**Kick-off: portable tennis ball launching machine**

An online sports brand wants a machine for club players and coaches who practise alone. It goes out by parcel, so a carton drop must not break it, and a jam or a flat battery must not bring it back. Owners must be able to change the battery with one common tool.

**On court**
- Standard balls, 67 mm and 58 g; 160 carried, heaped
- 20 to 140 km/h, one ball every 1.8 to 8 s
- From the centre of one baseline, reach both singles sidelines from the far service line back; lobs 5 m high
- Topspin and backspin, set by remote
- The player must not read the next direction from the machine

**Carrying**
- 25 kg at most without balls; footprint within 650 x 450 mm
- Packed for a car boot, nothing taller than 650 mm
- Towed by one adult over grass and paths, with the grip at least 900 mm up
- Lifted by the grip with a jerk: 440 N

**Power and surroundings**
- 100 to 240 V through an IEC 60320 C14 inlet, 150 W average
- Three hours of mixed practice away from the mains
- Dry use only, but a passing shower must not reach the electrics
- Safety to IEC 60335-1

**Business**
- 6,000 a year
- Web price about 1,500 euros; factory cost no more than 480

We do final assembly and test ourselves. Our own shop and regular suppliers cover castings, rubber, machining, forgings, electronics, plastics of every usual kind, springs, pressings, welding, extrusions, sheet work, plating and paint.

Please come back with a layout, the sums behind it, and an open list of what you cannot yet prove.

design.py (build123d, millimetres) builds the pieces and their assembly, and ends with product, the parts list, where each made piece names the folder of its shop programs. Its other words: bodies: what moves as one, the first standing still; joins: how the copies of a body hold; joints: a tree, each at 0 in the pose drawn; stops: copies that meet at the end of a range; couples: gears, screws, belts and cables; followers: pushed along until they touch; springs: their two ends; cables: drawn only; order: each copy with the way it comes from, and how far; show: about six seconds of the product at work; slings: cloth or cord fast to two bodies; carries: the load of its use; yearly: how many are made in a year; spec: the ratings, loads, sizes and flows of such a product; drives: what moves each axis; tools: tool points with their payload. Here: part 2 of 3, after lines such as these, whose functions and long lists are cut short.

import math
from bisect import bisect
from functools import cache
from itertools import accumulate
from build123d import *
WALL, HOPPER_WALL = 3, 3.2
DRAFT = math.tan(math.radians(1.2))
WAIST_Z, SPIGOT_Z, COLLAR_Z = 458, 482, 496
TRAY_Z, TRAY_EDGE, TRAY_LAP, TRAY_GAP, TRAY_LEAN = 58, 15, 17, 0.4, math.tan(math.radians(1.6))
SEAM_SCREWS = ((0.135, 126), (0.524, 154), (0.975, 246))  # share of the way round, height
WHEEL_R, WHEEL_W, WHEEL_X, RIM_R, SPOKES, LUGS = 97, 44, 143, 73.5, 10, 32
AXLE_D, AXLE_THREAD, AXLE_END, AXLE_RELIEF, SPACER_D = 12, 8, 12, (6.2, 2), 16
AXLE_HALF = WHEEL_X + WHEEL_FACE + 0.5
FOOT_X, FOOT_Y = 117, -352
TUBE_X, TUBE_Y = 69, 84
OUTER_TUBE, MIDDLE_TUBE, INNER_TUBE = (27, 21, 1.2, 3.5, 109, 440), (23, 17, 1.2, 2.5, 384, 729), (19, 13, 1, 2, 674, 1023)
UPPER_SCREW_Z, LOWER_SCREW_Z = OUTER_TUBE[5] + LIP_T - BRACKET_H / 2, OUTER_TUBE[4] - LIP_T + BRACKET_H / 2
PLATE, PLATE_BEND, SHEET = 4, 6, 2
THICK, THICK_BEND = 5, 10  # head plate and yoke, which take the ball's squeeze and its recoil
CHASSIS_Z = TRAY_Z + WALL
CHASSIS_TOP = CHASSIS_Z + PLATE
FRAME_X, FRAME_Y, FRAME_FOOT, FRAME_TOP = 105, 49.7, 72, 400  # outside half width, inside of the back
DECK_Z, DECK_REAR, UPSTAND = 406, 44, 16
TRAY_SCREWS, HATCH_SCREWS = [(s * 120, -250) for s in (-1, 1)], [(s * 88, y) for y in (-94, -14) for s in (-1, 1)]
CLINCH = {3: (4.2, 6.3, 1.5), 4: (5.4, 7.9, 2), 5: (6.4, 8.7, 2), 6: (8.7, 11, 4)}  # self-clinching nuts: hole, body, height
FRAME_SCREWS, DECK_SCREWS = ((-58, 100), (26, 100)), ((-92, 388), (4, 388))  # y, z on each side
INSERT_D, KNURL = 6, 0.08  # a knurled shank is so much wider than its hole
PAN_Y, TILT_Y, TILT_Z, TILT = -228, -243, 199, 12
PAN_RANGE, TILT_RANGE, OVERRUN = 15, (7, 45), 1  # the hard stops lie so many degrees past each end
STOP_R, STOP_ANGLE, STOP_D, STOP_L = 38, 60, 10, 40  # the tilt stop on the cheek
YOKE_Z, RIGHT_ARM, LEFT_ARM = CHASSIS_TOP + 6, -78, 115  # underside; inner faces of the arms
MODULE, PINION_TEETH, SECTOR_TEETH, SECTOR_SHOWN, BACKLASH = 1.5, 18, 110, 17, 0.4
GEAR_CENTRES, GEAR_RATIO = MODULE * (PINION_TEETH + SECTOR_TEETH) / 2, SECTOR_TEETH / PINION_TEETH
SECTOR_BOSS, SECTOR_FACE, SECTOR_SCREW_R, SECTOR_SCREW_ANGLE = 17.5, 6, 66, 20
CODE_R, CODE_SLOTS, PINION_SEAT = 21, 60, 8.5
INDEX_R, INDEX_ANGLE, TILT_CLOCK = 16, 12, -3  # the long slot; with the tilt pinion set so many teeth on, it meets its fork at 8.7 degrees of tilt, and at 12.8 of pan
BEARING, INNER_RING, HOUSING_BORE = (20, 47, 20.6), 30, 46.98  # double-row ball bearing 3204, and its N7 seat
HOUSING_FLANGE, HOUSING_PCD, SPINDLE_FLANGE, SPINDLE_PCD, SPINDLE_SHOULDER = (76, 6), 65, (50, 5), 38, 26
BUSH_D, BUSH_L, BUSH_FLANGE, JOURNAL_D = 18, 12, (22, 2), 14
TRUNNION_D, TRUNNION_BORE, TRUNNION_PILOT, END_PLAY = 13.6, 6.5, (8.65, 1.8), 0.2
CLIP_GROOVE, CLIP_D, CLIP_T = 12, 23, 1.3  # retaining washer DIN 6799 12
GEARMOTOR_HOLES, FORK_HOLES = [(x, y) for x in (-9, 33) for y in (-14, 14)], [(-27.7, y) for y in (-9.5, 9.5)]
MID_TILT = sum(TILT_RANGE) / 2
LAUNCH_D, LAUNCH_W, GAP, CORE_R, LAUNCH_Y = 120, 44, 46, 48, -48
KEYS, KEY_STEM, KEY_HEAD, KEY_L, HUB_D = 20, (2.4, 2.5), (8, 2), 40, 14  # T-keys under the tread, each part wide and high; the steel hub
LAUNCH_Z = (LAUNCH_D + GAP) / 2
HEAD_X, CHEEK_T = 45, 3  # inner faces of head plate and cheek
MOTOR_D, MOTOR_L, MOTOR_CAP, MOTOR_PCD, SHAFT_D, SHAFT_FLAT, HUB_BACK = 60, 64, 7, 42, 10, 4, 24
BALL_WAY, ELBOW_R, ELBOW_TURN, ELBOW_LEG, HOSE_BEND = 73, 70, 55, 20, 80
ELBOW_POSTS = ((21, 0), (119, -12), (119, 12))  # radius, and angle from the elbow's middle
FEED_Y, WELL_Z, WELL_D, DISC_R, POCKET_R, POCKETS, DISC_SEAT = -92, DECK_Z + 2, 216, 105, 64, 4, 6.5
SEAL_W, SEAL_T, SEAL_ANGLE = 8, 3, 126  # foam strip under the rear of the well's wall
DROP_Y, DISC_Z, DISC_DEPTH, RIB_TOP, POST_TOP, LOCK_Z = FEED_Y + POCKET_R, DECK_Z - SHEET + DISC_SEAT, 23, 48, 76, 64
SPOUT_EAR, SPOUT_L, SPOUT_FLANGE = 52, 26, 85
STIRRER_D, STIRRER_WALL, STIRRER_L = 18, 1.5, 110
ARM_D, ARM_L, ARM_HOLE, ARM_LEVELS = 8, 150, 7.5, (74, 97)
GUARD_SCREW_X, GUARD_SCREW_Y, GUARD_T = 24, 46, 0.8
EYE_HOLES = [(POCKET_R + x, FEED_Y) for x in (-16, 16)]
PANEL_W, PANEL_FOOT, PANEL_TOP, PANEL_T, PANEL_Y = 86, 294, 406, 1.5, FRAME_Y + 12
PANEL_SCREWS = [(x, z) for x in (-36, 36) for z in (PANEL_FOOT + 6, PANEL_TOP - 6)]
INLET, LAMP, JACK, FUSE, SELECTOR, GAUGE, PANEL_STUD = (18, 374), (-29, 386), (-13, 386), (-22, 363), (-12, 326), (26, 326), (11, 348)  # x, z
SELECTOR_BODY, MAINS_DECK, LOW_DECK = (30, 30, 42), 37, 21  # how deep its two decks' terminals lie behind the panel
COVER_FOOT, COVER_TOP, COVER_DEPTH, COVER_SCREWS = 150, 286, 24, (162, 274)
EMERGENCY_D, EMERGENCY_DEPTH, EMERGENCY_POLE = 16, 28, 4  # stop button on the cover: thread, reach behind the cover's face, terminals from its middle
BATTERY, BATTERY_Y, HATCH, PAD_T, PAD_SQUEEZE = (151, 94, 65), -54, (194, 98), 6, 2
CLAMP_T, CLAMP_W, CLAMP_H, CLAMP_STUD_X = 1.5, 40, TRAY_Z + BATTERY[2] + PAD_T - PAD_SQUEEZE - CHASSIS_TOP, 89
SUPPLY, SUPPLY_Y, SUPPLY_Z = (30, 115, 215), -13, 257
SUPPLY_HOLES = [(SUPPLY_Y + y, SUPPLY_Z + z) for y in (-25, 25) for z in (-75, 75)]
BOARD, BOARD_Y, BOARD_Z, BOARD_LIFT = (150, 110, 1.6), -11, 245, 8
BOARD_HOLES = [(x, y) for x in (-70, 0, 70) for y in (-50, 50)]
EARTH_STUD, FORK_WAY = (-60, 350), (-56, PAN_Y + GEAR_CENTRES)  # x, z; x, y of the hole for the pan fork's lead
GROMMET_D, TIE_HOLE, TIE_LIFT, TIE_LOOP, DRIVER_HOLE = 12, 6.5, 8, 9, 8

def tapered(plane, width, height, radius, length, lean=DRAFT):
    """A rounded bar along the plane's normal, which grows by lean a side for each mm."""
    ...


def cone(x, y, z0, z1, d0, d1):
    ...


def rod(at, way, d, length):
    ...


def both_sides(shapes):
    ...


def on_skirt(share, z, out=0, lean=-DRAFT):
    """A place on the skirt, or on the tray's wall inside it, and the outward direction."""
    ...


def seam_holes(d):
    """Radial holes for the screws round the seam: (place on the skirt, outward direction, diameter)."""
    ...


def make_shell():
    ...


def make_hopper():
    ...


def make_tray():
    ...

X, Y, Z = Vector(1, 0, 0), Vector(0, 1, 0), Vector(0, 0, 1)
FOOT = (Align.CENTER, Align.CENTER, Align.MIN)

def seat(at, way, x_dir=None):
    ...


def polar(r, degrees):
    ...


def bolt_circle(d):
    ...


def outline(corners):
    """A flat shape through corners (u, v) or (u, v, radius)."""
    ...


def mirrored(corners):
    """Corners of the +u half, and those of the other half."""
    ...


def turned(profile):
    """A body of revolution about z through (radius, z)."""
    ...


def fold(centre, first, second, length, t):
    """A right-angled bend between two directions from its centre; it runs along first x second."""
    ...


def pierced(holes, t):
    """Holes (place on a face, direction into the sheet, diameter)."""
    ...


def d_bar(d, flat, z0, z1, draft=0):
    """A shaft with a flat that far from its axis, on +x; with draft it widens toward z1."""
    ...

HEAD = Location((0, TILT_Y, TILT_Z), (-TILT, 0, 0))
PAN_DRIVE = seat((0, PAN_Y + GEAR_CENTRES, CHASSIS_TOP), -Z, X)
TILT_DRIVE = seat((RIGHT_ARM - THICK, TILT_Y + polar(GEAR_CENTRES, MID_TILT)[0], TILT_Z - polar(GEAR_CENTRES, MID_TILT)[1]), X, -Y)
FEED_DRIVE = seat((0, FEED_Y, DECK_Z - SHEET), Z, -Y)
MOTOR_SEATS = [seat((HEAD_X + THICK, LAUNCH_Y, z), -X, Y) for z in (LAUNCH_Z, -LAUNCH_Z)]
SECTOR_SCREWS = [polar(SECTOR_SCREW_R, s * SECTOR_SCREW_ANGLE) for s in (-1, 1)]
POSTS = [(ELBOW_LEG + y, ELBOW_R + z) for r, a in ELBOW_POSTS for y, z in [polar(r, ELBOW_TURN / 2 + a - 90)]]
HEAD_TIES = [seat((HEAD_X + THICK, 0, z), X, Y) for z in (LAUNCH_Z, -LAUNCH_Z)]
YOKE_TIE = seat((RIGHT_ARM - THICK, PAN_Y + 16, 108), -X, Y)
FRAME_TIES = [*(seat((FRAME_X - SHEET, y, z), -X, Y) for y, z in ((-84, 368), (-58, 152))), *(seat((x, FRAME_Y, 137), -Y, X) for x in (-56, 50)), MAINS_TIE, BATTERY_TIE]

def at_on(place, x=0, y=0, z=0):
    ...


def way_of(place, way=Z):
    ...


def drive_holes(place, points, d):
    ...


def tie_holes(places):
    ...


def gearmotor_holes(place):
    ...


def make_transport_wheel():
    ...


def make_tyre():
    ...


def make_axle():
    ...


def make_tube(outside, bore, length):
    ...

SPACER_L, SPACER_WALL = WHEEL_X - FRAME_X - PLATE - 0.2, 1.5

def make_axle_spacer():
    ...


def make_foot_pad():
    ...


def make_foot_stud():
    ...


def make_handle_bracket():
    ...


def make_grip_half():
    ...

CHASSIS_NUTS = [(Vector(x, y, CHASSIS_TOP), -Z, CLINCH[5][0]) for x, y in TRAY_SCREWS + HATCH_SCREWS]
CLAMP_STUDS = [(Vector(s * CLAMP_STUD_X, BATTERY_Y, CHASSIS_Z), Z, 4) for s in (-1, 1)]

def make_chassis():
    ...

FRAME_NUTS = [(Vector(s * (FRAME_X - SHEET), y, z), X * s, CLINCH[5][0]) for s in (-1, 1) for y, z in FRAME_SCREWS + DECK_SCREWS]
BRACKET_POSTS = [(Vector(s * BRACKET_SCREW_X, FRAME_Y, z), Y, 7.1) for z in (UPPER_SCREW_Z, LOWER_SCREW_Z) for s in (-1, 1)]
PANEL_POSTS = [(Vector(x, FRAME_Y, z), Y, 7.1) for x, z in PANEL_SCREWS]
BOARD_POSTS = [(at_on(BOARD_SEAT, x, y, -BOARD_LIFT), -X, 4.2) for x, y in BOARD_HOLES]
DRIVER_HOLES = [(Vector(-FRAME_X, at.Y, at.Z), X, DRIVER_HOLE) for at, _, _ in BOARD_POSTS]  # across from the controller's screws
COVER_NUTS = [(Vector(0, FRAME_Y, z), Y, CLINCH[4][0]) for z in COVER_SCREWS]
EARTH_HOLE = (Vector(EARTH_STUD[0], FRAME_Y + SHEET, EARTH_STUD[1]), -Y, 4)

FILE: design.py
def make_frame():
    edge, start = FRAME_X - 2 * SHEET, FRAME_Y - SHEET
    with BuildPart() as frame:
        with BuildSketch(Plane.XZ.offset(-FRAME_Y - SHEET)):
            add(outline(mirrored([(edge, FRAME_FOOT), (edge, FRAME_TOP), (80, FRAME_TOP, 10), (52, UPPER_SCREW_Z + 12, 10)])))
            with Locations((0, (PANEL_FOOT + PANEL_TOP) / 2 + 1)):
                RectangleRounded(84, 84, 6, mode=Mode.SUBTRACT)
            with Locations((0, sum(COVER_SCREWS) / 2)):
                RectangleRounded(70, 92, 6, mode=Mode.SUBTRACT)
        extrude(amount=SHEET)
        with BuildSketch(Plane.YZ.offset(FRAME_X - SHEET), mode=Mode.PRIVATE) as side:
            add(outline([(start, FRAME_FOOT), (start, FRAME_TOP), (-106, FRAME_TOP, 8), (-106, 374, 10), (-72, 345, 20), (-72, FRAME_FOOT, 8)]))
        add(both_sides([extrude(side.sketch, SHEET, dir=X, mode=Mode.PRIVATE), fold((edge, start, FRAME_FOOT), X, Y, FRAME_TOP - FRAME_FOOT, SHEET)]))
        add(pierced([*FRAME_NUTS, *BRACKET_POSTS, *PANEL_POSTS, *BOARD_POSTS, *DRIVER_HOLES, *COVER_NUTS, EARTH_HOLE, *((Vector(s * FRAME_X, 0, WHEEL_R), X * -s, AXLE_D + 1) for s in (-1, 1)),
                     *((Vector(-FRAME_X, y, z), X, 4.5) for y, z in SUPPLY_HOLES), *tie_holes(FRAME_TIES)], SHEET), mode=Mode.SUBTRACT)
    return frame.part


DECK_NUTS = [(Vector(s * SPOUT_EAR, DROP_Y, DECK_Z), -Z, CLINCH[4][0]) for s in (-1, 1)]
EYE_NUTS = [(Vector(x, y, DECK_Z), -Z, CLINCH[3][0]) for x, y in EYE_HOLES]


def make_deck():
    """It roofs the electrics: water leaves by the hose, over the front edge, or down the flanges outside the frame."""
    edge, rear, front, low = FRAME_X - SHEET, DECK_REAR - 6, -142, DECK_Z - 2 * SHEET
    with BuildPart() as deck:
        with BuildSketch(Plane.XY.offset(DECK_Z - SHEET)):
            add(outline(mirrored([(edge, DECK_REAR), (edge, -160, 10), (55, -204, 20)])))
        extrude(amount=SHEET)
        add(fold((-edge, DECK_REAR, DECK_Z + SHEET), -Z, Y, 2 * edge, SHEET))
        with BuildSketch(Plane.XZ.offset(-DECK_REAR - SHEET)):
            add(outline(mirrored([(edge, DECK_Z + SHEET), (edge, DECK_Z + UPSTAND, 4)])))
        extrude(amount=SHEET, dir=Y)
        with BuildSketch(Plane.YZ.offset(FRAME_X), mode=Mode.PRIVATE) as flange:
            add(outline([(front, 378, 6), (rear, 378, 6), (rear, low), (front, low)]))
        add(both_sides([extrude(flange.sketch, SHEET, mode=Mode.PRIVATE), fold((edge, front, low), Z, X, rear - front, SHEET)]))
        add(pierced([(Vector(0, DROP_Y, DECK_Z), -Z, BALL_WAY), (Vector(POCKET_R, FEED_Y, DECK_Z), -Z, 8), *gearmotor_holes(FEED_DRIVE), *DECK_NUTS, *EYE_NUTS,
                     *((Vector(s * FRAME_X, y, z), X * s, 5.5) for s in (-1, 1) for y, z in DECK_SCREWS)], SHEET), mode=Mode.SUBTRACT)
    return deck.part


# ---- Pan and tilt

HOUSING_H = BEARING[2] + 2
HOUSING_TAPS = [(Vector(x, y, 0), -Z, 4) for x, y in bolt_circle(HOUSING_PCD)]


def make_pan_housing():
    (d, t), bore = HOUSING_FLANGE, HOUSING_BORE / 2
    with BuildPart() as housing:
        add(turned([(bore + 0.5, 0), (d / 2, 0), (d / 2, -t), (bore + 4, -t), (bore + 4, -HOUSING_H), (bore - 2, -HOUSING_H), (bore - 2, -BEARING[2]), (bore, -BEARING[2]), (bore, -0.5)]))
        add(pierced(HOUSING_TAPS, t), mode=Mode.SUBTRACT)
    return housing.part


SPINDLE_SEAT = CHASSIS_Z - YOKE_Z
SPINDLE_END, SPINDLE_PILOT, SPINDLE_TAP = SPINDLE_SEAT - BEARING[2] + 0.2, 4, 12
PILOT_D, SPINDLE_FILLET = 12, 0.8
SPINDLE_TAPS = [(Vector(x, y, 0), -Z, 5) for x, y in bolt_circle(SPINDLE_PCD)]


def make_pan_spindle():
    (d, t), r, p = SPINDLE_FLANGE, BEARING[0] / 2, PILOT_D / 2
    with BuildPart() as spindle:
        with BuildSketch(Plane.XZ):
            add(outline([(0, SPINDLE_PILOT), (p - 0.5, SPINDLE_PILOT), (p, SPINDLE_PILOT - 0.5), (p, 0), (d / 2, 0), (d / 2, -t), (SPINDLE_SHOULDER / 2, -t, SPINDLE_FILLET),
                         (SPINDLE_SHOULDER / 2, SPINDLE_SEAT), (r, SPINDLE_SEAT, SPINDLE_FILLET), (r, SPINDLE_END + 0.5), (r - 0.5, SPINDLE_END), (3, SPINDLE_END),
                         (3, SPINDLE_END + SPINDLE_TAP), (2.5, SPINDLE_END + SPINDLE_TAP), (2.5, SPINDLE_END + SPINDLE_TAP + 3), (0, SPINDLE_END + SPINDLE_TAP + 4.5)]))
        revolve(axis=Axis.Z)
        add(pierced(SPINDLE_TAPS, t), mode=Mode.SUBTRACT)
    return spindle.part


YOKE_TAPS = drive_holes(TILT_DRIVE, FORK_HOLES, 3)
BUSH_SEATS = [(Vector(RIGHT_ARM - THICK, TILT_Y, TILT_Z), X, BUSH_D), (Vector(LEFT_ARM + THICK, TILT_Y, TILT_Z), -X, BUSH_D)]


def make_yoke():
    front, rear, root = PAN_Y - 24, PAN_Y + 36, YOKE_Z + THICK + THICK_BEND
    right, left = RIGHT_ARM + THICK_BEND, LEFT_ARM - THICK_BEND
    nose = [(TILT_Y - 21, TILT_Z + 18, 14), (TILT_Y - 21, TILT_Z - 22, 20), (front, TILT_Z - 46, 20), (front, root), (rear, root)]
    with BuildPart() as yoke:
        with BuildSketch(Plane.XY.offset(YOKE_Z)):
            add(outline([(right, front), (left, front), (left, rear), (58, rear, 10), (29, PAN_Y + 69, 7), (-29, PAN_Y + 69, 7), (-54, rear, 10), (right, rear)]))
        extrude(amount=THICK)
        with BuildSketch(Plane.YZ.offset(LEFT_ARM)):
            add(outline([*nose, (rear, 108, 20), (TILT_Y + 18, TILT_Z + 18, 14)]))
        with BuildSketch(Plane.YZ.offset(RIGHT_ARM - THICK)):
            add(outline([*nose, (rear, 108, 10), (-123, 138, 8), (-123, 180, 8), (TILT_Y + 22, TILT_Z + 50, 16)]))
            with Locations((TILT_Y, TILT_Z)):  # the ends of this slot are the tilt axis's hard stops
                tilts = (TILT_RANGE[1] + OVERRUN, MID_TILT, TILT_RANGE[0] - OVERRUN)
                SlotArc(Edge.make_three_point_arc(*(polar(STOP_R, STOP_ANGLE - a) for a in tilts)), STOP_D + 0.6, mode=Mode.SUBTRACT)
        extrude(amount=THICK, dir=X)
        add([fold((left, front, root), X, -Z, rear - front, THICK), fold((right, front, root), -Z, -X, rear - front, THICK)])
        flat = [(0, 0, PILOT_D + 0.2), *((x, y, 5.3) for x, y in bolt_circle(SPINDLE_PCD)), *((y, x, 4.5) for x, y in SECTOR_SCREWS)]
        add(pierced([*((Vector(x, PAN_Y + y, YOKE_Z), Z, d) for x, y, d in flat), *BUSH_SEATS, *gearmotor_holes(TILT_DRIVE), *YOKE_TAPS, *tie_holes([YOKE_TIE])], THICK), mode=Mode.SUBTRACT)
    return yoke.part


# The right pin locates the head both ways, between a washer and a clip at its bush; the left one floats in its bush.
RIGHT_PIN_L = -RIGHT_ARM + THICK + BUSH_FLANGE[1] + END_PLAY - HEAD_X - CHEEK_T
LEFT_PIN_L = LEFT_ARM + BUSH_FLANGE[1] / 2 - HEAD_X
JOURNAL_L, CLIP_AT = BUSH_L + 5, RIGHT_PIN_L - BUSH_L - 2 * END_PLAY
CLIP_SLOT = CLIP_T + 0.05


def tilt_pin_profile(length):
    """From the outer end to the tip of the pilot, which stands in the plate."""
    r, (pilot, depth) = JOURNAL_D / 2 - 0.025, TRUNNION_PILOT
    journal = [(r - 0.4, length), (r, length - 0.4), (r, length - JOURNAL_L), (TRUNNION_D / 2, length - JOURNAL_L - 1)]
    return journal, [(TRUNNION_D / 2, 0.4), (TRUNNION_D / 2 - 0.4, 0), (pilot / 2, 0), (pilot / 2, 0.3 - depth), (pilot / 2 - 0.3, -depth)]


def make_tilt_pin(length):
    journal, seat_end = tilt_pin_profile(length)
    with BuildPart() as pin:
        add(turned([(TRUNNION_BORE / 2, length), *journal, *seat_end, (TRUNNION_BORE / 2, -TRUNNION_PILOT[1])]))
    return pin.part


def make_right_tilt_pin():
    with BuildPart() as pin:
        add(make_tilt_pin(RIGHT_PIN_L))
        with Locations((0, 0, CLIP_AT - CLIP_SLOT)):
            add(make_tube(BUSH_D, CLIP_GROOVE, CLIP_SLOT), mode=Mode.SUBTRACT)
    return pin.part


def make_left_tilt_pin():
    return make_tilt_pin(LEFT_PIN_L)


def tooth(count):
    """One involute tooth of 20 degrees, on +x."""
    pitch = MODULE * count / 2
    base, root, tip = pitch * math.cos(math.radians(20)), pitch - 1.25 * MODULE, pitch + MODULE
    involute = lambda r: math.tan(math.acos(base / r)) - math.acos(base / r)
    half = lambda r: math.degrees((math.pi * MODULE - BACKLASH) / (4 * pitch) + involute(pitch) - involute(r))
    start = max(base, root)
    flank = [polar(r, half(r)) for r in (start, start + (tip - start) * 0.25, pitch + MODULE * 0.2, tip)]
    with BuildSketch() as shape:
        with BuildLine():
            Spline(flank)
            Polyline((root - 0.5, 0), polar(root - 0.5, half(start)), flank[0])
            Line(flank[-1], (flank[-1][0], 0))
            mirror(about=Plane.XZ)
        make_face()
    return shape.sketch


def make_sector():
    root, step = MODULE * (SECTOR_TEETH / 2 - 1.25), 360 / SECTOR_TEETH
    span = SECTOR_SHOWN * step / 2
    with BuildPart() as sector:
        for inner, height in ((root - 3, SECTOR_FACE), (SECTOR_SCREW_R - 7, 3)):
            with BuildSketch(Plane.XY.offset(SECTOR_BOSS)):
                Circle(root)
                Circle(inner, mode=Mode.SUBTRACT)
                Polygon((0, 0), polar(120, -span), polar(120, span), align=None, mode=Mode.INTERSECT)
            extrude(amount=height)
        with BuildSketch(Plane.XY.offset(SECTOR_BOSS)):
            with PolarLocations(0, SECTOR_SHOWN, step / 2 - span, 2 * span):
                add(tooth(SECTOR_TEETH))
        extrude(amount=SECTOR_FACE)
        for x, y in SECTOR_SCREWS:
            add(cone(x, y, 0, SECTOR_BOSS, 9, 9.5))
            add([cone(x, y, 0, SECTOR_BOSS, 3.35, 3.05), rod((x, y, SECTOR_BOSS), Z, 3.05, 3)], mode=Mode.SUBTRACT)
    return sector.part


def make_pinion():
    """The pinion stands on its code disc; one longer slot marks the home position."""
    root = MODULE * (PINION_TEETH / 2 - 1.25)
    with BuildPart() as pinion:
        with BuildSketch():
            Circle(CODE_R)
            with PolarLocations(CODE_R, CODE_SLOTS):
                Rectangle(6, 1, mode=Mode.SUBTRACT)
            with PolarLocations(CODE_R, 1, INDEX_ANGLE):
                Rectangle(2 * (CODE_R - INDEX_R), 1, mode=Mode.SUBTRACT)
        extrude(amount=1.5)
        with BuildSketch(Plane.XY.offset(1.5)):
            Circle(root)
            with PolarLocations(0, PINION_TEETH, 180 / PINION_TEETH):
                add(tooth(PINION_TEETH))
        extrude(amount=8)
        add([turned([(6.4, 2), (9.2, 2), (9.4, 10), (6.2, 10)]), d_bar(8.02, 3.01, 0, 11, 0.55)], mode=Mode.SUBTRACT)
    return pinion.part


# ---- Launch head

PIVOT_HOLES = [(Vector(s * HEAD_X, 0, 0), X * s, CLINCH[6][0]) for s in (-1, 1)]  # each takes a clinch nut from inside and a pin's pilot from outside
STOP_NUT = (Vector(-HEAD_X, *polar(STOP_R, STOP_ANGLE)), -X, CLINCH[5][0])


def make_head_plate():
    front, low, lip = LAUNCH_Y - 35, -LAUNCH_Z - 35, LAUNCH_Y - LAUNCH_D / 2 - 6 + THICK_BEND
    with BuildPart() as plate:
        with BuildSketch(Plane.YZ.offset(HEAD_X)):
            add(outline([(front, -low, 26), (-22, -low, 26), (108, -6, 12), (108, -32, 12), (-22, low, 26), (lip, low), (lip, low + 16), (front, low + 16, 4)]))
        extrude(amount=THICK, dir=X)
        add(fold((HEAD_X - THICK_BEND, lip, low), -Y, X, 16, THICK))
        with BuildSketch(Plane.XZ.offset(THICK_BEND - lip)):  # lip in front of the lower wheel
            add(outline([(HEAD_X - THICK_BEND, low), (HEAD_X - THICK_BEND, low + 16), (28, low + 16, 4), (28, low + 52, 5), (-LAUNCH_W / 2 - 2, low + 52, 9), (-LAUNCH_W / 2 - 2, low, 9)]))
        extrude(amount=THICK, dir=-Y)
        add(pierced([PIVOT_HOLES[1], *((Vector(HEAD_X, y, z), X, 5.3) for y, z in POSTS), *tie_holes(HEAD_TIES),
                     *(hole for place in MOTOR_SEATS for hole in drive_holes(place, bolt_circle(MOTOR_PCD), 4.5) + drive_holes(place, [(0, 0)], 22.2))], THICK), mode=Mode.SUBTRACT)
    return plate.part


def make_cheek():
    with BuildPart() as cheek:
        with BuildSketch(Plane.YZ.offset(-HEAD_X - CHEEK_T)):
            add(outline([(-16, -14, 10), (46, -60, 12), (108, -32, 12), (108, -6, 12), (32, 72, 10), (-16, 14, 10)]))
        extrude(amount=CHEEK_T, dir=X)
        holes = [*((y, z, 5.3) for y, z in POSTS), *((y, z, 4.5) for y, z in SECTOR_SCREWS)]
        add(pierced([PIVOT_HOLES[0], STOP_NUT, *((Vector(-HEAD_X, y, z), -X, d) for y, z, d in holes)], CHEEK_T), mode=Mode.SUBTRACT)
    return cheek.part


CORE_CROWN, CORE_RIM, CORE_WEB, CORE_BOSS, HUB_PROUD = 0.3, 3.4, 3.8, 10.4, 0.5
HUB_BORE = (SHAFT_D + 0.05, SHAFT_FLAT + 0.03, -HUB_BACK, LAUNCH_W / 2)


def make_wheel_hub():
    """A knurled steel sleeve that is moulded into the core; the nut clamps it against the shaft's shoulder."""
    with BuildPart() as hub:
        add(rod((0, 0, -HUB_BACK), Z, HUB_D, HUB_BACK + LAUNCH_W / 2))
        chamfer(hub.edges().filter_by(GeomType.CIRCLE), 0.3)
        add(d_bar(*HUB_BORE), mode=Mode.SUBTRACT)
    return hub.part


def tread_key():
    """One T-key on +x. It narrows toward both ends, so that it leaves the mould."""
    (stem, rise), (head, high) = KEY_STEM, KEY_HEAD
    with BuildPart() as key:
        for r, size in ((CORE_R + rise / 2, (rise + 2, stem)), (CORE_R + rise + high / 2, (high, head))):
            with BuildSketch():
                with Locations((r, 0)):
                    Rectangle(*size)
            extrude(amount=KEY_L / 2, taper=0.6)
        mirror(about=Plane.XY)
    return key.part


def core_body():
    half, web, rim = LAUNCH_W / 2, CORE_WEB / 2, CORE_R - CORE_RIM
    back, front = HUB_PROUD - HUB_BACK, half - HUB_PROUD
    with BuildPart() as core:
        add(turned([(0, back), (CORE_BOSS - 0.4, back), (CORE_BOSS, -web), (rim - 0.3, -web), (rim, -half), (CORE_R - CORE_CROWN, -half), (CORE_R, 0),
                    (CORE_R - CORE_CROWN, half), (rim, half), (rim - 0.3, web), (CORE_BOSS, web), (CORE_BOSS - 0.4, front), (0, front)]))
        with BuildSketch(Plane.YZ.offset(CORE_BOSS - 2), mode=Mode.PRIVATE) as section:
            Polygon(*mirrored([(1, -15), (1.3, 0), (1, 15)]), align=None)
        rib = extrude(section.sketch, rim - CORE_BOSS + 3, dir=X, mode=Mode.PRIVATE)
        with PolarLocations(0, 6, 30):
            add(rib)
        Hole(HUB_D / 2)
    return core.part


def make_launch_core():
    with BuildPart() as core:
        add(core_body())
        with PolarLocations(0, KEYS):
            add(tread_key())
    return core.part


def tread_ring():
    half = LAUNCH_W / 2
    with BuildPart() as rubber:
        with BuildSketch(Plane.XZ):
            add(outline([(CORE_R - CORE_CROWN, -half), (LAUNCH_D / 2, -half, 1.5), (LAUNCH_D / 2, half, 1.5), (CORE_R - CORE_CROWN, half), (CORE_R, 0)]))
        revolve(axis=Axis.Z)
    return rubber.part


def make_tread():
    """The rubber is bonded to the core, and locks under the heads of its keys."""
    with BuildPart() as tread:
        add(tread_ring())
        with PolarLocations(0, KEYS):
            add(tread_key(), mode=Mode.SUBTRACT)
    return tread.part


def elbow(d):
    """The ball's way through the guide: from the tilt axis along +x, then up toward +y."""
    with BuildPart() as way:
        with BuildSketch(Plane.YZ.offset(ELBOW_LEG)) as section:
            Circle(d / 2)
        revolve(axis=Axis((ELBOW_LEG, ELBOW_R, 0), Z), revolution_arc=ELBOW_TURN)
        extrude(section.sketch, -ELBOW_LEG)
        extrude(section.sketch.rotate(Axis((ELBOW_LEG, ELBOW_R, 0), Z), ELBOW_TURN), ELBOW_LEG)
    return way.part


HOSE_D, HOSE_WALL, HOSE_LAP, HOSE_RIBS, HOSE_FOLD, CLIP_W = BALL_WAY + 2 * WALL, 1.2, 18, 36, 4, 12
BARB, CLIP_BITE = ((0, 0), (3, 0.8), (4, 0)), 0.3  # from the guide's mouth: how far in, and how high; what a clip squeezes out of the cuff
GUIDE_RIB = Location((ELBOW_LEG, ELBOW_R, 0), (0, 0, ELBOW_TURN / 2 - 90)) * Location((ELBOW_R, 0, 0))
GUIDE_MIDDLE = Plane(GUIDE_RIB.position, z_dir=way_of(GUIDE_RIB, Y))


def ball_way():
    """The guide's bore, with a lead-in at each end."""
    lead_in = Solid.make_cone(BALL_WAY / 2 + 1.8, BALL_WAY / 2 - 0.2, 10, Plane((0, 0, 0), x_dir=Y, z_dir=X))
    return elbow(BALL_WAY).fuse(lead_in, lead_in.mirror(GUIDE_MIDDLE))


def make_guide_half():
    collar = rod((HOSE_LAP, 0, 0), X, HOSE_D + 4, ELBOW_LEG - HOSE_LAP)  # stops the hose and its clip
    barb = turned([(0, BARB[0][0]), *((HOSE_D / 2 + high, at) for at, high in BARB), (0, BARB[-1][0])]).moved(seat((0, 0, 0), X, Y))
    with BuildPart() as guide:
        add([elbow(HOSE_D), collar, barb, collar.mirror(GUIDE_MIDDLE), barb.mirror(GUIDE_MIDDLE)])
        split(bisect_by=Plane.XY)
        with BuildSketch():
            for (r, a), post in zip(ELBOW_POSTS, POSTS):
                with Locations(Location(post, ELBOW_TURN / 2 + a - 90)):
                    with Locations((4 if r < ELBOW_R else -4, 0)):
                        SlotOverall(25, 17)
                    Circle(5.1, mode=Mode.SUBTRACT)
        extrude(amount=WALL)
        add(tapered(Plane(GUIDE_RIB).offset(BALL_WAY / 2 + 1), 2.4, 16, 1, HEAD_X - BALL_WAY / 2 - 1, -DRAFT))  # bears on the side plate
        add(ball_way(), mode=Mode.SUBTRACT)
    return guide.part


MOUTH_WAY = way_of(HEAD, (0, *polar(1, ELBOW_TURN)))
MOUTH = at_on(HEAD, 0, ELBOW_LEG + polar(ELBOW_R, ELBOW_TURN - 90)[0], ELBOW_R + polar(ELBOW_R, ELBOW_TURN - 90)[1]) + MOUTH_WAY * ELBOW_LEG


def make_hose():
    """Drawn squeezed; its folds open to 400, and the highest lob to a corner needs 340 along the outside of the bend."""
    arc_start = MOUTH + MOUTH_WAY * ((DROP_Y - MOUTH.Y - HOSE_BEND * (1 - MOUTH_WAY.Z)) / MOUTH_WAY.Y)
    arc_end = Vector(0, DROP_Y, arc_start.Z + HOSE_BEND * MOUTH_WAY.Y)
    with BuildPart() as hose:
        with BuildLine() as path:
            Line(MOUTH - MOUTH_WAY * HOSE_LAP, arc_start)
            TangentArc(arc_start, arc_end, tangent=MOUTH_WAY)
            Line(arc_end, (0, DROP_Y, DECK_Z - SHEET - SPOUT_L + HOSE_LAP))
        way, count = path.wire(), 2 * HOSE_RIBS
        cuff, end = HOSE_LAP + 2, way.length
        pinch = [(0, 0, CLIP_BITE), (CLIP_W, 0, CLIP_BITE), (CLIP_W + 1, 0, 0)]  # along the hose, how far the wall stands out, how much thinner it is
        spots = [*pinch, *((HOSE_LAP - at, high, 0) for at, high in BARB[::-1]), *((cuff + (end - 2 * cuff) * k / count, HOSE_FOLD * (k % 2), 0) for k in range(count + 1)),
                 *((end - at, rib, bite) for at, rib, bite in pinch[::-1])]
        outside, inside = [(at, rib + HOSE_WALL - bite) for at, rib, bite in spots], [(at, rib) for at, rib, _ in spots]
        for skin, mode in ((outside, Mode.ADD), (inside, Mode.SUBTRACT)):
            hoops = [Wire.make_circle(HOSE_D / 2 + out, Plane(way @ (at / end), x_dir=X, z_dir=way % (at / end))) for at, out in skin]
            add(Solid.make_loft(hoops, ruled=True), mode=mode)
    return hose.part


# ---- Feeder

def feed_disc_blank():
    top = DISC_DEPTH + WALL
    with BuildPart() as disc:
        add(turned([(0, 0), (7.4, 0), (7.8, DISC_DEPTH), (DISC_R, DISC_DEPTH), (DISC_R, DISC_DEPTH + 2), (DISC_R - 0.3, top + 3), (DISC_R - 2.6, top + 3), (DISC_R - 3, top), (7.8, top), (7.4, RIB_TOP), (7.1, POST_TOP), (0, POST_TOP)]))
        with BuildSketch(Plane.YZ.offset(6), mode=Mode.PRIVATE) as section:
            Polygon(*mirrored([(1.6, top), (1.2, RIB_TOP)]), align=None)
        rib = extrude(section.sketch, DISC_R - 8, dir=X, mode=Mode.PRIVATE).split(Plane((12, 0, RIB_TOP), z_dir=(-(RIB_TOP - top - 3), 0, 12 - DISC_R)))
        with PolarLocations(0, POCKETS, 180 / POCKETS):
            add(rib)
        r = BALL_WAY / 2
        with PolarLocations(POCKET_R, POCKETS):
            add(cone(0, 0, 0, DISC_DEPTH, 2 * r + 5.4, 2 * r + 6))
            add(turned([(0, -1), (r + 0.3, -1), (r, DISC_DEPTH), (r + 1.5, top + 0.5), (0, top + 0.5)]), mode=Mode.SUBTRACT)
        add([d_bar(8.05, 3.03, -1, DISC_DEPTH), cone(0, 0, DISC_DEPTH, POST_TOP + 1, 9.4, 10.4)], mode=Mode.SUBTRACT)
    return disc.part


DISC_PIN = (Vector(-7.3, 0, LOCK_Z), X, 4.5)


def make_feed_disc():
    with BuildPart() as disc:
        add(feed_disc_blank())
        add(pierced([DISC_PIN], 15), mode=Mode.SUBTRACT)
    return disc.part


STIRRER_HOLES = [(way * (-STIRRER_D / 2) + Z * z, way, d) for z, way, d in ((LOCK_Z - RIB_TOP, X, 4.5), (ARM_LEVELS[0], X, ARM_HOLE), (ARM_LEVELS[1], Y, ARM_HOLE))]


def make_stirrer_tube():
    with BuildPart() as tube:
        add(make_tube(STIRRER_D, STIRRER_D - 2 * STIRRER_WALL, STIRRER_L))
        add(pierced(STIRRER_HOLES, STIRRER_D), mode=Mode.SUBTRACT)
    return tube.part


def make_stirrer_arm():
    """Polyurethane cord, which folds back when a ball does not give way."""
    with BuildPart() as arm:
        Cylinder(ARM_D / 2, ARM_L, align=FOOT)
    return arm.part


def make_feed_guard():
    """A spring leaf over the drop hole: it holds back the second layer, and bends aside where a ball would wedge."""
    with BuildPart() as guard:
        with BuildSketch():
            add(outline(mirrored([(34, GUARD_SCREW_Y + 7, 4), (42, DROP_Y + 4, 25), (0, DROP_Y - 38, 22)])))
            with Locations((GUARD_SCREW_X, GUARD_SCREW_Y), (-GUARD_SCREW_X, GUARD_SCREW_Y)):
                Circle(2.25, mode=Mode.SUBTRACT)
        extrude(amount=GUARD_T)
    return guard.part


def make_well_seal():
    with BuildPart() as seal:
        with BuildSketch(Plane.XZ):
            with Locations(((WELL_D + WALL) / 2, SEAL_T / 2)):
                Rectangle(SEAL_W, SEAL_T)
        revolve(axis=Axis.Z, revolution_arc=SEAL_ANGLE)
    return seal.part

def make_spout():
    with BuildPart() as spout:
        with BuildSketch():
            Circle(SPOUT_FLANGE / 2)
            SlotCenterToCenter(2 * SPOUT_EAR, 16)
            with Locations((SPOUT_EAR, 0), (-SPOUT_EAR, 0)):
                Circle(2.25, mode=Mode.SUBTRACT)
        extrude(amount=-WALL)
        add(cone(0, 0, -SPOUT_L, -WALL, HOSE_D - 0.3, HOSE_D + 0.3))
        add(cone(0, 0, -SPOUT_L - 1, 1, BALL_WAY + 0.6, BALL_WAY), mode=Mode.SUBTRACT)
    return spout.part


# ---- Electrics. Panel pieces are drawn with z out of the back, x to the viewer's right and y up.

PANEL = seat((0, PANEL_Y + PANEL_T, 0), Y, -X)
on_panel = lambda spot, z=0: PANEL * Location((-spot[0], spot[1], z))
INLET_SCREWS = [(INLET[0] + s * 20, INLET[1]) for s in (-1, 1)]
COVER_FACE = seat((0, FRAME_Y + SHEET + COVER_DEPTH, (COVER_FOOT + COVER_TOP) / 2), Y, -X)


def make_panel():
    with BuildPart() as panel:
        with BuildSketch():
            with Locations((0, (PANEL_FOOT + PANEL_TOP) / 2)):
                RectangleRounded(PANEL_W, PANEL_TOP - PANEL_FOOT, 3)
            for (x, z), w, h in ((INLET, 27.6, 31.6), (GAUGE, 12, 36)):  # IEC 60320 C14 fused inlet; charge gauge
                with Locations((-x, z)):
                    RectangleRounded(w, h, 1, mode=Mode.SUBTRACT)
            for (x, z), d in ((LAMP, 8.2), (JACK, 8.2), (FUSE, 12.2), (SELECTOR, 10.2), (PANEL_STUD, 4), *((spot, 4.5) for spot in PANEL_SCREWS), *((spot, CLINCH[3][0]) for spot in INLET_SCREWS)):
                with Locations((-x, z)):
                    Circle(d / 2, mode=Mode.SUBTRACT)
        extrude(amount=-PANEL_T)
    return panel.part


def make_service_cover():
    spots = [(0, z - (COVER_FOOT + COVER_TOP) / 2) for z in COVER_SCREWS]
    with BuildPart() as cover:
        add(tapered(Plane.XY, PANEL_W, COVER_TOP - COVER_FOOT, 8, COVER_DEPTH, -1.5 * DRAFT))
        fillet(cover.faces().sort_by(Axis.Z)[-1].edges(), 6)
        room = tapered(Plane.XY.offset(-1), PANEL_W - 5, COVER_TOP - COVER_FOOT - 5, 5.5, COVER_DEPTH - 1.5, -1.5 * DRAFT)
        add(room.fillet(3.5, room.faces().sort_by(Axis.Z)[-1].edges()), mode=Mode.SUBTRACT)
        for x, y in spots:
            add(cone(x, y, 0, COVER_DEPTH - 1, 12.4, 13.2))
            add([cone(x, y, 3, COVER_DEPTH + 1, 8.4, 9.2), rod((x, y, -1), Z, 4.5, 5)], mode=Mode.SUBTRACT)
        add(cone(0, 0, COVER_DEPTH - 4, COVER_DEPTH + 1, EMERGENCY_D + 0.2, EMERGENCY_D + 0.4), mode=Mode.SUBTRACT)
    return cover.part


def make_battery_clamp():
    """A hat on the chassis; the hatch presses the battery up against the pad under it."""
    t, w, a, top = CLAMP_T, CLAMP_W, BATTERY[0] / 2 + 1, CLAMP_H
    slab = lambda x, y, z, *size: Solid.make_box(*size, Plane((x, y, z)))
    with BuildPart() as clamp:
        with BuildSketch(Plane.XY.offset(top)):
            Rectangle(2 * (a - t), w)
        extrude(amount=t)
        add(both_sides([fold((a - t, -w / 2, top - t), Z, X, w, t), slab(a, -w / 2, 2 * t, t, w, top - 3 * t),
                        fold((a + 2 * t, -w / 2, 2 * t), -Z, -X, w, t), slab(a + 2 * t, -w / 2, 0, CLAMP_STUD_X + 8 - a - 2 * t, w, t)]))
        add(pierced([((s * CLAMP_STUD_X, 0, 0), Z, 4.5) for s in (-1, 1)], t), mode=Mode.SUBTRACT)
    return clamp.part


def make_battery_hatch():
    with BuildPart() as hatch:
        with BuildSketch():
            RectangleRounded(*HATCH, 6)
            with Locations(*((x, y - BATTERY_Y) for x, y in HATCH_SCREWS)):
                Circle(2.75, mode=Mode.SUBTRACT)
        extrude(amount=-SHEET)
    return hatch.part


def make_controller():
    with BuildPart() as board:
        with BuildSketch():
            Rectangle(*BOARD[:2])
            with Locations(*BOARD_HOLES):
                Circle(1.6, mode=Mode.SUBTRACT)
        extrude(amount=BOARD[2])
    return board.part


# ---- Bought parts, by their outside sizes

def make_screw(d, length):
    """ISO 7380 button head."""
    head, high, key = {3: (5.7, 1.65, 2), 4: (7.6, 2.2, 2.5), 5: (9.5, 2.75, 3), 6: (10.5, 3.3, 4)}[d]
    with BuildPart() as screw:
        with BuildSketch(Plane.XZ):
            with BuildLine():
                Polyline((key * 0.62, high), (0, high), (0, -length), (d * 0.39, -length), (d / 2, d * 0.12 - length), (d / 2, 0), (head / 2, 0), (head / 2, high * 0.15))
                RadiusArc((head / 2, high * 0.15), (key * 0.62, high), -head * 0.6)
            make_face()
        revolve(axis=Axis.Z)
        with BuildSketch(Plane.XY.offset(high)):
            RegularPolygon(key / 2, 6, major_radius=False)
        extrude(amount=-high * 0.6, mode=Mode.SUBTRACT)
    return screw.part


def make_cap_screw(d, length):
    """ISO 4762."""
    head = {5: 8.5, 6: 10}[d] / 2
    with BuildPart() as screw:
        add(turned([(0, -length), (d * 0.4, -length), (d / 2, d * 0.1 - length), (d / 2, 0), (head, 0), (head, d * 0.9), (head - 0.5, d), (0, d)]))
        with BuildSketch(Plane.XY.offset(d)):
            RegularPolygon((d - 1) / 2, 6, major_radius=False)
        extrude(amount=-d * 0.55, mode=Mode.SUBTRACT)
    return screw.part


def make_tapping_screw():
    with BuildPart() as screw:
        add(turned([(0, -16), (0.4, -16), (2.1, -12.6), (2.1, 0), (4, 0), (4, 2), (2.6, 3.4), (0, 3.4)]))
    return screw.part


def make_nut(d, flats, high, collar=0):
    with BuildPart() as nut:
        with BuildSketch():
            RegularPolygon(flats / 2, 6, major_radius=False)
        extrude(amount=high)
        if collar:
            add(cone(0, 0, high, high + collar, flats - 0.8, flats - 2.6))
        Hole(d / 2)
    return nut.part


def make_wing_nut():
    with BuildPart() as nut:
        add(cone(0, 0, 0, 5.2, 8, 6.4))
        with BuildSketch(Plane.XZ):
            Polygon(*mirrored([(3, 1.9), (10, 8), (8.5, 10.4), (6, 10.4), (2.6, 5)]), align=None)
        extrude(amount=0.8, both=True)
        Hole(2)
    return nut.part


def make_flanged(bore, body, length, flange, high):
    """A bush, clinch nut or insert: its flange stands on z = 0, and its body reaches down."""
    with BuildPart() as bush:
        add(turned([(bore / 2, -length), (body / 2, -length), (body / 2, 0), (flange / 2, 0), (flange / 2, high), (bore / 2, high)]))
    return bush.part


def make_clinch_nut(d):
    hole, body, high = CLINCH[d]
    return make_flanged(d, hole, 0.9, body, high)


def make_inner_ring():
    r, width = BEARING[0] / 2, BEARING[2]
    with BuildPart() as race:
        add(turned([(r + 1, 0), (INNER_RING / 2, 0), (INNER_RING / 2, width), (r + 1, width), (r, width - 1), (r, 1)]))
    return race.part


def make_pivot_clip():
    with BuildPart() as clip:
        with BuildSketch():
            Circle(CLIP_D / 2)
            Circle(CLIP_GROOVE / 2, mode=Mode.SUBTRACT)
            with Locations((CLIP_D / 2, 0)):
                Rectangle(CLIP_D, 0.87 * CLIP_GROOVE, mode=Mode.SUBTRACT)
        extrude(amount=CLIP_T)
    return clip.part


def make_grommet():
    r = GROMMET_D / 2
    with BuildPart() as grommet:
        add(turned([(3.5, -1.5), (r + 2, -1.5), (r + 2, 0), (r, 0), (r, PLATE), (r + 2, PLATE), (r + 2, PLATE + 1.5), (3.5, PLATE + 1.5)]))
    return grommet.part


def make_earth_tag():
    with BuildPart() as tag:
        with BuildSketch():
            SlotOverall(18, 9)
            Circle(2.15, mode=Mode.SUBTRACT)
        extrude(amount=0.8)
    return tag.part


def make_cable_tie():
    with BuildPart() as tie:
        add([make_round((TIE_HOLE + KNURL, -5.5, 0), (11, 0, 2.6)), rod((-2.3, 0, TIE_LIFT), X, TIE_LOOP + 2.4, 4.6)])
        add(rod((-3, 0, TIE_LIFT), X, TIE_LOOP, 6), mode=Mode.SUBTRACT)
    return tie.part


def make_block(size, centre=(0, 0, 0), radius=2):
    with BuildPart() as block:
        with Locations(centre):
            Box(*size)
        fillet(block.edges().filter_by(Axis.Z), radius)
    return block.part


def make_round(*steps):
    """Stacked cylinders, each (diameter, from z, to z)."""
    with BuildPart() as body:
        add([rod((0, 0, low), Z, d, high - low) for d, low, high in steps])
    return body.part


def make_motor_can():
    with BuildPart() as can:
        add(make_round((MOTOR_D, MOTOR_CAP - MOTOR_L, 0), (22, 0, 2.5)))
        add([rod((0, 0, 3), -Z, 12.06, 48), *(rod((x, y, 0), -Z, 4, 8) for x, y in bolt_circle(MOTOR_PCD))], mode=Mode.SUBTRACT)
    return can.part


def make_motor_cap():
    with BuildPart() as cap:
        add(rod((0, 0, -MOTOR_L), Z, MOTOR_D, MOTOR_CAP))
        fillet(cap.edges().sort_by(Axis.Z)[0], 3)
    return cap.part


SHAFT_SEAT = HEAD_X + THICK - HUB_BACK
SHAFT_NUT = SHAFT_SEAT + HUB_BACK + LAUNCH_W / 2


def make_motor_shaft():
    with BuildPart() as shaft:
        add([make_round((12, -45, SHAFT_SEAT), (8, SHAFT_SEAT, SHAFT_NUT + 28)), d_bar(SHAFT_D, SHAFT_FLAT + 0.01, SHAFT_SEAT, SHAFT_NUT - 0.5)])
    return shaft.part


def make_gearmotor():
    with BuildPart() as case:
        add([make_block((58, 40, 30), (13, 0, -15), 5), rod((42, 0, -15.5), X, 29, 57), rod((0, 0, 0), Z, 14, 2)])
        add([rod((0, 0, 3), -Z, 8.06, 23), *(rod((x, y, 0), -Z, 4, 8) for x, y in GEARMOTOR_HOLES)], mode=Mode.SUBTRACT)
    return case.part


def make_gearmotor_shaft(shoulder, length):
    with BuildPart() as shaft:
        add([make_round((8, -20, shoulder)), d_bar(8, 3, shoulder, shoulder + length)])
        add(rod((0, 0, shoulder + length), -Z, 4, 9), mode=Mode.SUBTRACT)
    return shaft.part


def make_fork():
    with BuildPart() as fork:
        add([make_block((6.6, 26, 2.5), (-27.7, 0, 1.25), 1), make_block((15, 7, 10.5), (-23.5, 0, 5.25), 0.5)])
        add([make_block((10, 9, 6), (-19.4, 0, 5.25), 0.1), *(rod((x, y, 0), Z, 3.2, 8) for x, y in FORK_HOLES)], mode=Mode.SUBTRACT)
    return fork.part


def make_ball_eye():
    with BuildPart() as eye:
        add(make_block((40, 14, 8), (0, 0, -4)))
        add([rod((x - POCKET_R, 0, 0), -Z, 3.2, 8) for x, _ in EYE_HOLES], mode=Mode.SUBTRACT)
    return eye.part


def make_supply():
    with BuildPart() as supply:
        add(make_block(SUPPLY, (SUPPLY[0] / 2, 0, 0), 1))
        add(make_block((20, 92, 16), (24, 0, SUPPLY[2] / 2 - 6), 0.5), mode=Mode.SUBTRACT)  # terminal strip
        add(rod((SUPPLY[0], -18, -60), -X, 56, 1), mode=Mode.SUBTRACT)  # fan grille
        add([rod((0, y - SUPPLY_Y, z - SUPPLY_Z), X, 4, 6) for y, z in SUPPLY_HOLES], mode=Mode.SUBTRACT)
    return supply.part


def make_battery():
    with BuildPart() as battery:
        Box(*BATTERY, align=FOOT)
        fillet(battery.edges(), 4)
    return battery.part


def make_inlet():
    with BuildPart() as inlet:
        with BuildSketch():
            add(outline(mirrored([(15.5, -17.5, 2), (25, 0, 5), (15.5, 17.5, 2)])))
            with Locations((20, 0), (-20, 0)):
                Circle(1.6, mode=Mode.SUBTRACT)
        extrude(amount=3)
        add(make_block((27.2, 31.2, 22), (0, 0, -11), 1.5))
        with BuildSketch(Plane.XY.offset(3)):
            Polygon(*mirrored([(12, -3), (12, 8), (7, 13)]), align=None)
            with Locations((0, 7), (7, 3), (-7, 3)):
                Rectangle(2, 4, mode=Mode.SUBTRACT)
        extrude(amount=-16, mode=Mode.SUBTRACT)
        add(make_block((22, 8, 1), (0, -10, 3.5), 1))  # fuse drawer
    return inlet.part


def make_selector():
    with BuildPart() as switch:
        add([make_block(SELECTOR_BODY, (0, 0, -PANEL_T - SELECTOR_BODY[2] / 2), 3), make_round((10, -PANEL_T, 6))])
        add(rod((0, 0, 6), -Z, 6.06, 16), mode=Mode.SUBTRACT)
    return switch.part


def make_selector_knob():
    with BuildPart() as knob:
        add([make_round((6, -10, 7), (26, 7, 13)), make_block((6, 25, 9), (0, 0, 17.5), 2.5)])
    return knob.part


def make_gauge():
    with BuildPart() as gauge:
        add([make_block((15, 40, 2), (0, 0, 1), 1.5), make_block((12 + KNURL, 36 + KNURL, 10), (0, 0, -5), 1)])
    return gauge.part


# ---- Places

SIDES = (-1, 1)
WHEELS = [seat((s * WHEEL_X, 0, WHEEL_R), X * s, Y) for s in SIDES]
LEGS = [Location((s * TUBE_X, TUBE_Y, 0), (0, 0, 90 + 90 * s)) for s in SIDES]
LOCKS = [(leg, tube[4], host) for tube, host in ((INNER_TUBE, MIDDLE_TUBE), (MIDDLE_TUBE, OUTER_TUBE)) for leg in LEGS]
AIMERS = [PAN_DRIVE, TILT_DRIVE]
AIMER_FACES = [PAN_DRIVE * Pos(0, 0, PLATE), TILT_DRIVE * Pos(0, 0, THICK)]  # the far side of each plate
PINIONS = [PAN_DRIVE * Rot(0, 0, 90), TILT_DRIVE * Rot(0, 0, TILT_CLOCK * 360 / PINION_TEETH - MID_TILT - (MID_TILT - TILT) * GEAR_RATIO)]
SECTORS = [seat((0, PAN_Y, YOKE_Z), -Z, Y), HEAD * seat((-HEAD_X - CHEEK_T, 0, 0), -X, Y)]
SPINDLES = [HEAD * place for place in MOTOR_SEATS]
HEAD_SIDES = (-HEAD_X - CHEEK_T, HEAD_X + THICK)
RIGHT_PIN, LEFT_PIN = (HEAD * seat((x, 0, 0), X * s, Y) for s, x in zip(SIDES, HEAD_SIDES))
TILT_STOP = HEAD * seat(STOP_NUT[0] - X * CHEEK_T, -X)
GUIDE = HEAD * seat((0, 0, 0), X, Y)
DISC = Location((0, FEED_Y, DISC_Z))
FEED_TURN = Rot(0, 0, 90)
STIRRER = DISC * Pos(0, 0, RIB_TOP)
SEAM_PLACES = seam_holes(4)
INSERT_PLACES = [seat((s * at.X, at.Y, z), (-s * out.X, -out.Y, 0)) for share, z in SEAM_SCREWS for at, out in [on_skirt(share, z, -2 * WALL - TRAY_GAP - 0.25, TRAY_LEAN)] for s in SIDES]
EARTH_STUDS = [(seat(*EARTH_HOLE[:2], Z), SHEET), (on_panel(PANEL_STUD) * Rot(180, 0, 0), PANEL_T)]
up = lambda place, z: place * Pos(0, 0, z)

if __name__ == "__main__":
    screw = cache(make_screw)
    washer = cache(make_tube)
    clinch, stud, small_lock_nut, tie = cache(make_clinch_nut), make_round((4, 0, 12)), make_nut(4, 7, 3.2, 1.8), make_cable_tie()
    wheel, tyre, core, tread = make_transport_wheel(), make_tyre(), make_launch_core(), make_tread()
    bracket, grip, guide, sector, pinion = make_handle_bracket(), make_grip_half(), make_guide_half(), make_sector(), make_pinion()
    gearmotor, fork, lock_nut, arm = make_gearmotor(), make_fork(), make_nut(8, 13, 6.8, 2.4), make_stirrer_arm()
    copies_of = lambda piece, places: [place * piece for place in places]
    nuts_in = lambda d, holes: [seat(at, -way) * clinch(d) for at, way, _ in holes]
    assembly = Compound(children=[
        Location() * make_tray(),  # Base tray-1
        Location() * make_shell(),  # Shell-1
        Location() * make_hopper(),  # Hopper-1
        *copies_of(make_flanged(4, INSERT_D + KNURL, 4, 9, 0.8), INSERT_PLACES),  # Seam insert
        *[seat(at + out * 0.09, out) * screw(4, 8) for at, out, _ in SEAM_PLACES],  # Seam screw
        Location() * make_chassis(),  # Chassis-1
        *nuts_in(5, CHASSIS_NUTS),  # Chassis nut
        Pos(*FORK_WAY, CHASSIS_Z) * make_grommet(),  # Grommet-1
        *[seat((x, y, TRAY_Z), -Z) * washer(10, 5.3, 1) for x, y in TRAY_SCREWS],  # Tray washer
        *[seat((x, y, TRAY_Z - 1), -Z) * screw(5, 10) for x, y in TRAY_SCREWS],  # Tray screw
        *copies_of(make_flanged(10, 14 + KNURL, 2.5, 17, 7), [Pos(s * FOOT_X, FOOT_Y, CHASSIS_TOP) for s in SIDES]),  # Foot nut
        *copies_of(make_foot_pad(), [Pos(s * FOOT_X, FOOT_Y, 0) for s in SIDES]),  # Foot pad
        *copies_of(make_foot_stud(), [Pos(s * FOOT_X, FOOT_Y, 0) for s in SIDES]),  # Foot stud
        *copies_of(make_nut(10, 16, 5), [Pos(s * FOOT_X, FOOT_Y, TRAY_Z - 5) for s in SIDES]),  # Foot lock nut
        seat((0, 0, WHEEL_R), X, Y) * make_axle(),  # Axle-1
        *copies_of(make_axle_spacer(), [up(place, -SPACER_L - 0.2) for place in WHEELS]),  # Axle spacer
        *copies_of(wheel, WHEELS),  # Transport wheel
        *copies_of(tyre, WHEELS),  # Tyre
        *[up(place, AXLE_HALF - WHEEL_X) * washer(30, 8.4, 1.5) for place in WHEELS],  # Axle washer
        *[up(place, AXLE_HALF - WHEEL_X + 1.5) * lock_nut for place in WHEELS],  # Axle nut
        Location() * make_frame(),  # Frame-1
        *nuts_in(5, FRAME_NUTS),  # Frame nut
        *nuts_in(4, COVER_NUTS),  # Cover nut
        *[seat((s * (FRAME_X + PLATE), y, z), X * s) * screw(5, 8) for s in SIDES for y, z in FRAME_SCREWS],  # Frame screw
        *[seat(at, way) * washer(7.1, 5, 8) for at, way, _ in BRACKET_POSTS],  # Bracket standoff
        *[seat(at, way) * washer(7.1, 4, PANEL_Y - FRAME_Y) for at, way, _ in PANEL_POSTS],  # Panel standoff
        *[seat(at, way) * washer(4.2, 3, BOARD_LIFT) for at, way, _ in BOARD_POSTS],  # Board standoff
        *[place * stud for place, _ in EARTH_STUDS],  # Earth stud
        *[up(place, t) * make_earth_tag() for place, t in EARTH_STUDS],  # Earth terminal
        *[up(place, t + 0.8) * small_lock_nut for place, t in EARTH_STUDS],  # Earth nut
        *copies_of(tie, [*(HEAD * place for place in HEAD_TIES), YOKE_TIE, *FRAME_TIES]),  # Cable tie
        Pos(0, PAN_Y, CHASSIS_Z) * make_pan_housing(),  # Pan housing-1
        *[Pos(x, PAN_Y + y, CHASSIS_TOP) * screw(4, 10) for x, y in bolt_circle(HOUSING_PCD)],  # Housing screw
        Pos(0, PAN_Y, CHASSIS_Z - BEARING[2]) * washer(BEARING[1], INNER_RING + 0.06, BEARING[2]),  # Pan bearing outer ring-1
        Pos(0, PAN_Y, CHASSIS_Z - BEARING[2]) * make_inner_ring(),  # Pan bearing inner ring-1
        Pos(0, PAN_Y, YOKE_Z) * make_pan_spindle(),  # Pan spindle-1
        Pos(0, PAN_Y, CHASSIS_Z - BEARING[2] - 2) * washer(25, 6.4, 2),  # Spindle washer-1
        seat((0, PAN_Y, CHASSIS_Z - BEARING[2] - 2), -Z) * screw(6, 12),  # Spindle screw-1
        Location() * make_yoke(),  # Yoke-1
        *[Pos(x, PAN_Y + y, YOKE_Z + THICK) * screw(5, 10) for x, y in bolt_circle(SPINDLE_PCD)],  # Yoke screw
        *copies_of(make_flanged(JOURNAL_D, BUSH_D + 0.04, BUSH_L - BUSH_FLANGE[1], *BUSH_FLANGE), [seat(at, -way) for at, way, _ in BUSH_SEATS]),  # Tilt bush
        *copies_of(gearmotor, AIMERS),  # Aiming gearmotor
        *copies_of(make_gearmotor_shaft(PINION_SEAT, 9.3), PINIONS),  # Aiming shaft
        *[place * Pos(x, y) * screw(4, 10) for place in AIMER_FACES for x, y in GEARMOTOR_HOLES],  # Gearmotor screw
        *[up(place, PINION_SEAT) * pinion for place in PINIONS],  # Pinion
        *[up(place, PINION_SEAT + 9.5) * washer(9, 4.3, 0.8) for place in PINIONS],  # Pinion washer
        *[up(place, PINION_SEAT + 10.3) * screw(4, 8) for place in PINIONS],  # Pinion screw
        *copies_of(fork, AIMER_FACES),  # Optical fork
        *[place * Pos(x, y, 2.5) * screw(3, 6) for place in AIMER_FACES for x, y in FORK_HOLES],  # Fork screw
        *copies_of(sector, SECTORS),  # Sector
        *copies_of(make_tapping_screw(), [place * seat((x, y, -t), -Z) for place, t in zip(SECTORS, (THICK, CHEEK_T)) for x, y in SECTOR_SCREWS]),  # Sector screw
        HEAD * make_head_plate(),  # Head plate-1
        HEAD * make_cheek(),  # Cheek-1
        *[HEAD * nut for nut in nuts_in(6, PIVOT_HOLES)],  # Pivot nut
        RIGHT_PIN * make_right_tilt_pin(),  # Right tilt pin-1
        LEFT_PIN * make_left_tilt_pin(),  # Left tilt pin-1
        up(RIGHT_PIN, CLIP_AT - CLIP_T) * make_pivot_clip(),  # Pivot clip-1
        up(RIGHT_PIN, RIGHT_PIN_L) * washer(18, 6.4, 1.6),  # Pivot washer-1
        up(RIGHT_PIN, RIGHT_PIN_L + 1.6) * make_cap_screw(6, 45),  # Right pivot screw-1
        up(LEFT_PIN, LEFT_PIN_L) * make_cap_screw(6, 80),  # Left pivot screw-1
        HEAD * nuts_in(5, [STOP_NUT])[0],  # Stop nut-1
        TILT_STOP * washer(STOP_D, 5.3, STOP_L),  # Tilt stop-1
        up(TILT_STOP, STOP_L) * make_cap_screw(5, 45),  # Stop screw-1
        *[HEAD * seat((-HEAD_X, y, z), X) * washer(10, 5, 2 * HEAD_X) for y, z in POSTS],  # Head post
        *[HEAD * seat((x, y, z), X * s) * screw(5, 12) for s, x in zip(SIDES, HEAD_SIDES) for y, z in POSTS],  # Post screw
        GUIDE * guide,  # Guide half-1
        GUIDE * Pos(ELBOW_LEG, ELBOW_R) * Rot(0, 0, ELBOW_TURN) * Rot(0, 180, 0) * Pos(-ELBOW_LEG, -ELBOW_R) * guide,  # Guide half-2
        *copies_of(make_motor_can(), SPINDLES),  # Launch motor
        *copies_of(make_motor_cap(), SPINDLES),  # Motor end cap
        *copies_of(make_motor_shaft(), SPINDLES),  # Motor shaft
        *[place * Pos(x, y, THICK) * screw(4, 12) for place in SPINDLES for x, y in bolt_circle(MOTOR_PCD)],  # Motor screw
        *copies_of(make_wheel_hub(), [up(place, SHAFT_SEAT + HUB_BACK) for place in SPINDLES]),  # Wheel hub
        *[up(place, SHAFT_SEAT + HUB_BACK) * core for place in SPINDLES],  # Launch wheel
        *[up(place, SHAFT_SEAT + HUB_BACK) * tread for place in SPINDLES],  # Tread
        *[up(place, SHAFT_NUT) * washer(16, 8.4, 1.6) for place in SPINDLES],  # Wheel washer
        *[up(place, SHAFT_NUT + 1.6) * lock_nut for place in SPINDLES],  # Wheel nut
        Location() * make_hose(),  # Hose-1
        *[place * washer(HOSE_D + 3.4, HOSE_D + 2 * (HOSE_WALL - CLIP_BITE), CLIP_W) for place in (seat(MOUTH - MOUTH_WAY * HOSE_LAP, MOUTH_WAY), Pos(0, DROP_Y, DECK_Z - SHEET - SPOUT_L + HOSE_LAP - CLIP_W))],  # Hose clamp
        Location() * make_deck(),  # Deck-1
        Pos(0, FEED_Y, DECK_Z) * Rot(0, 0, 90 - SEAL_ANGLE / 2) * make_well_seal(),  # Well seal-1
        *[seat((s * (FRAME_X + SHEET), y, z), X * s) * screw(5, 6) for s in SIDES for y, z in DECK_SCREWS],  # Deck screw
        Pos(0, DROP_Y, DECK_Z - SHEET) * make_spout(),  # Spout-1
        *[seat((s * SPOUT_EAR, DROP_Y, DECK_Z - SHEET - WALL), -Z) * screw(4, 8) for s in SIDES],  # Spout screw
        *nuts_in(4, DECK_NUTS),  # Deck nut
        *nuts_in(3, EYE_NUTS),  # Sensor nut
        Pos(POCKET_R, FEED_Y, DECK_Z - SHEET) * make_ball_eye(),  # Ball sensor-1
        *[seat((x, y, DECK_Z - SHEET - 8), -Z) * screw(3, 12) for x, y in EYE_HOLES],  # Sensor screw
        FEED_DRIVE * gearmotor,  # Feed gearmotor-1
        FEED_DRIVE * FEED_TURN * make_gearmotor_shaft(DISC_SEAT, DISC_DEPTH - 0.3),  # Feed shaft-1
        *[FEED_DRIVE * Pos(x, y, SHEET) * screw(4, 8) for x, y in GEARMOTOR_HOLES],  # Feed motor screw
        DISC * make_feed_disc(),  # Feed disc-1
        up(DISC, DISC_DEPTH) * washer(9, 4.3, 0.8),  # Disc washer-1
        up(DISC, DISC_DEPTH + 0.8) * screw(4, 8),  # Disc screw-1
        STIRRER * make_stirrer_tube(),  # Stirrer tube-1
        *[STIRRER * seat(at + way * (STIRRER_D - ARM_L) / 2, way) * arm for at, way, _ in STIRRER_HOLES[1:]],  # Stirrer arm
        up(STIRRER, STIRRER_L) * make_round((STIRRER_D - 2 * STIRRER_WALL + KNURL, -8, 0), (STIRRER_D, 0, 4)),  # Stirrer cap-1
        DISC * seat((-STIRRER_D / 2, 0, LOCK_Z), -X) * screw(4, 25),  # Stirrer pin-1
        DISC * seat((STIRRER_D / 2, 0, LOCK_Z), X, Z) * make_wing_nut(),  # Stirrer nut-1
        Pos(0, 0, SPIGOT_Z) * make_feed_guard(),  # Feed guard-1
        *[Pos(s * GUARD_SCREW_X, GUARD_SCREW_Y, SPIGOT_Z + GUARD_T) * screw(4, 12) for s in SIDES],  # Guard screw
        *[seat((s * GUARD_SCREW_X, GUARD_SCREW_Y, SPIGOT_Z - WALL), -Z) * washer(9, 4.3, 0.8) for s in SIDES],  # Guard washer
        *copies_of(small_lock_nut, [seat((s * GUARD_SCREW_X, GUARD_SCREW_Y, SPIGOT_Z - WALL - 0.8), -Z) for s in SIDES]),  # Guard nut
        Pos(0, BATTERY_Y, TRAY_Z) * make_battery(),  # Battery-1
        Pos(0, BATTERY_Y, CHASSIS_TOP) * make_battery_clamp(),  # Battery clamp-1
        Pos(0, BATTERY_Y, CHASSIS_TOP + CLAMP_H) * make_block((BATTERY[0] - 21, CLAMP_W - 10, PAD_T), (0, 0, -PAD_T / 2)),  # Battery pad-1
        *[Pos(at) * stud for at, _, _ in CLAMP_STUDS],  # Clamp stud
        *[Pos(at + Z * (PLATE + CLAMP_T)) * small_lock_nut for at, _, _ in CLAMP_STUDS],  # Clamp nut
        Pos(0, BATTERY_Y, TRAY_Z) * make_battery_hatch(),  # Battery hatch-1
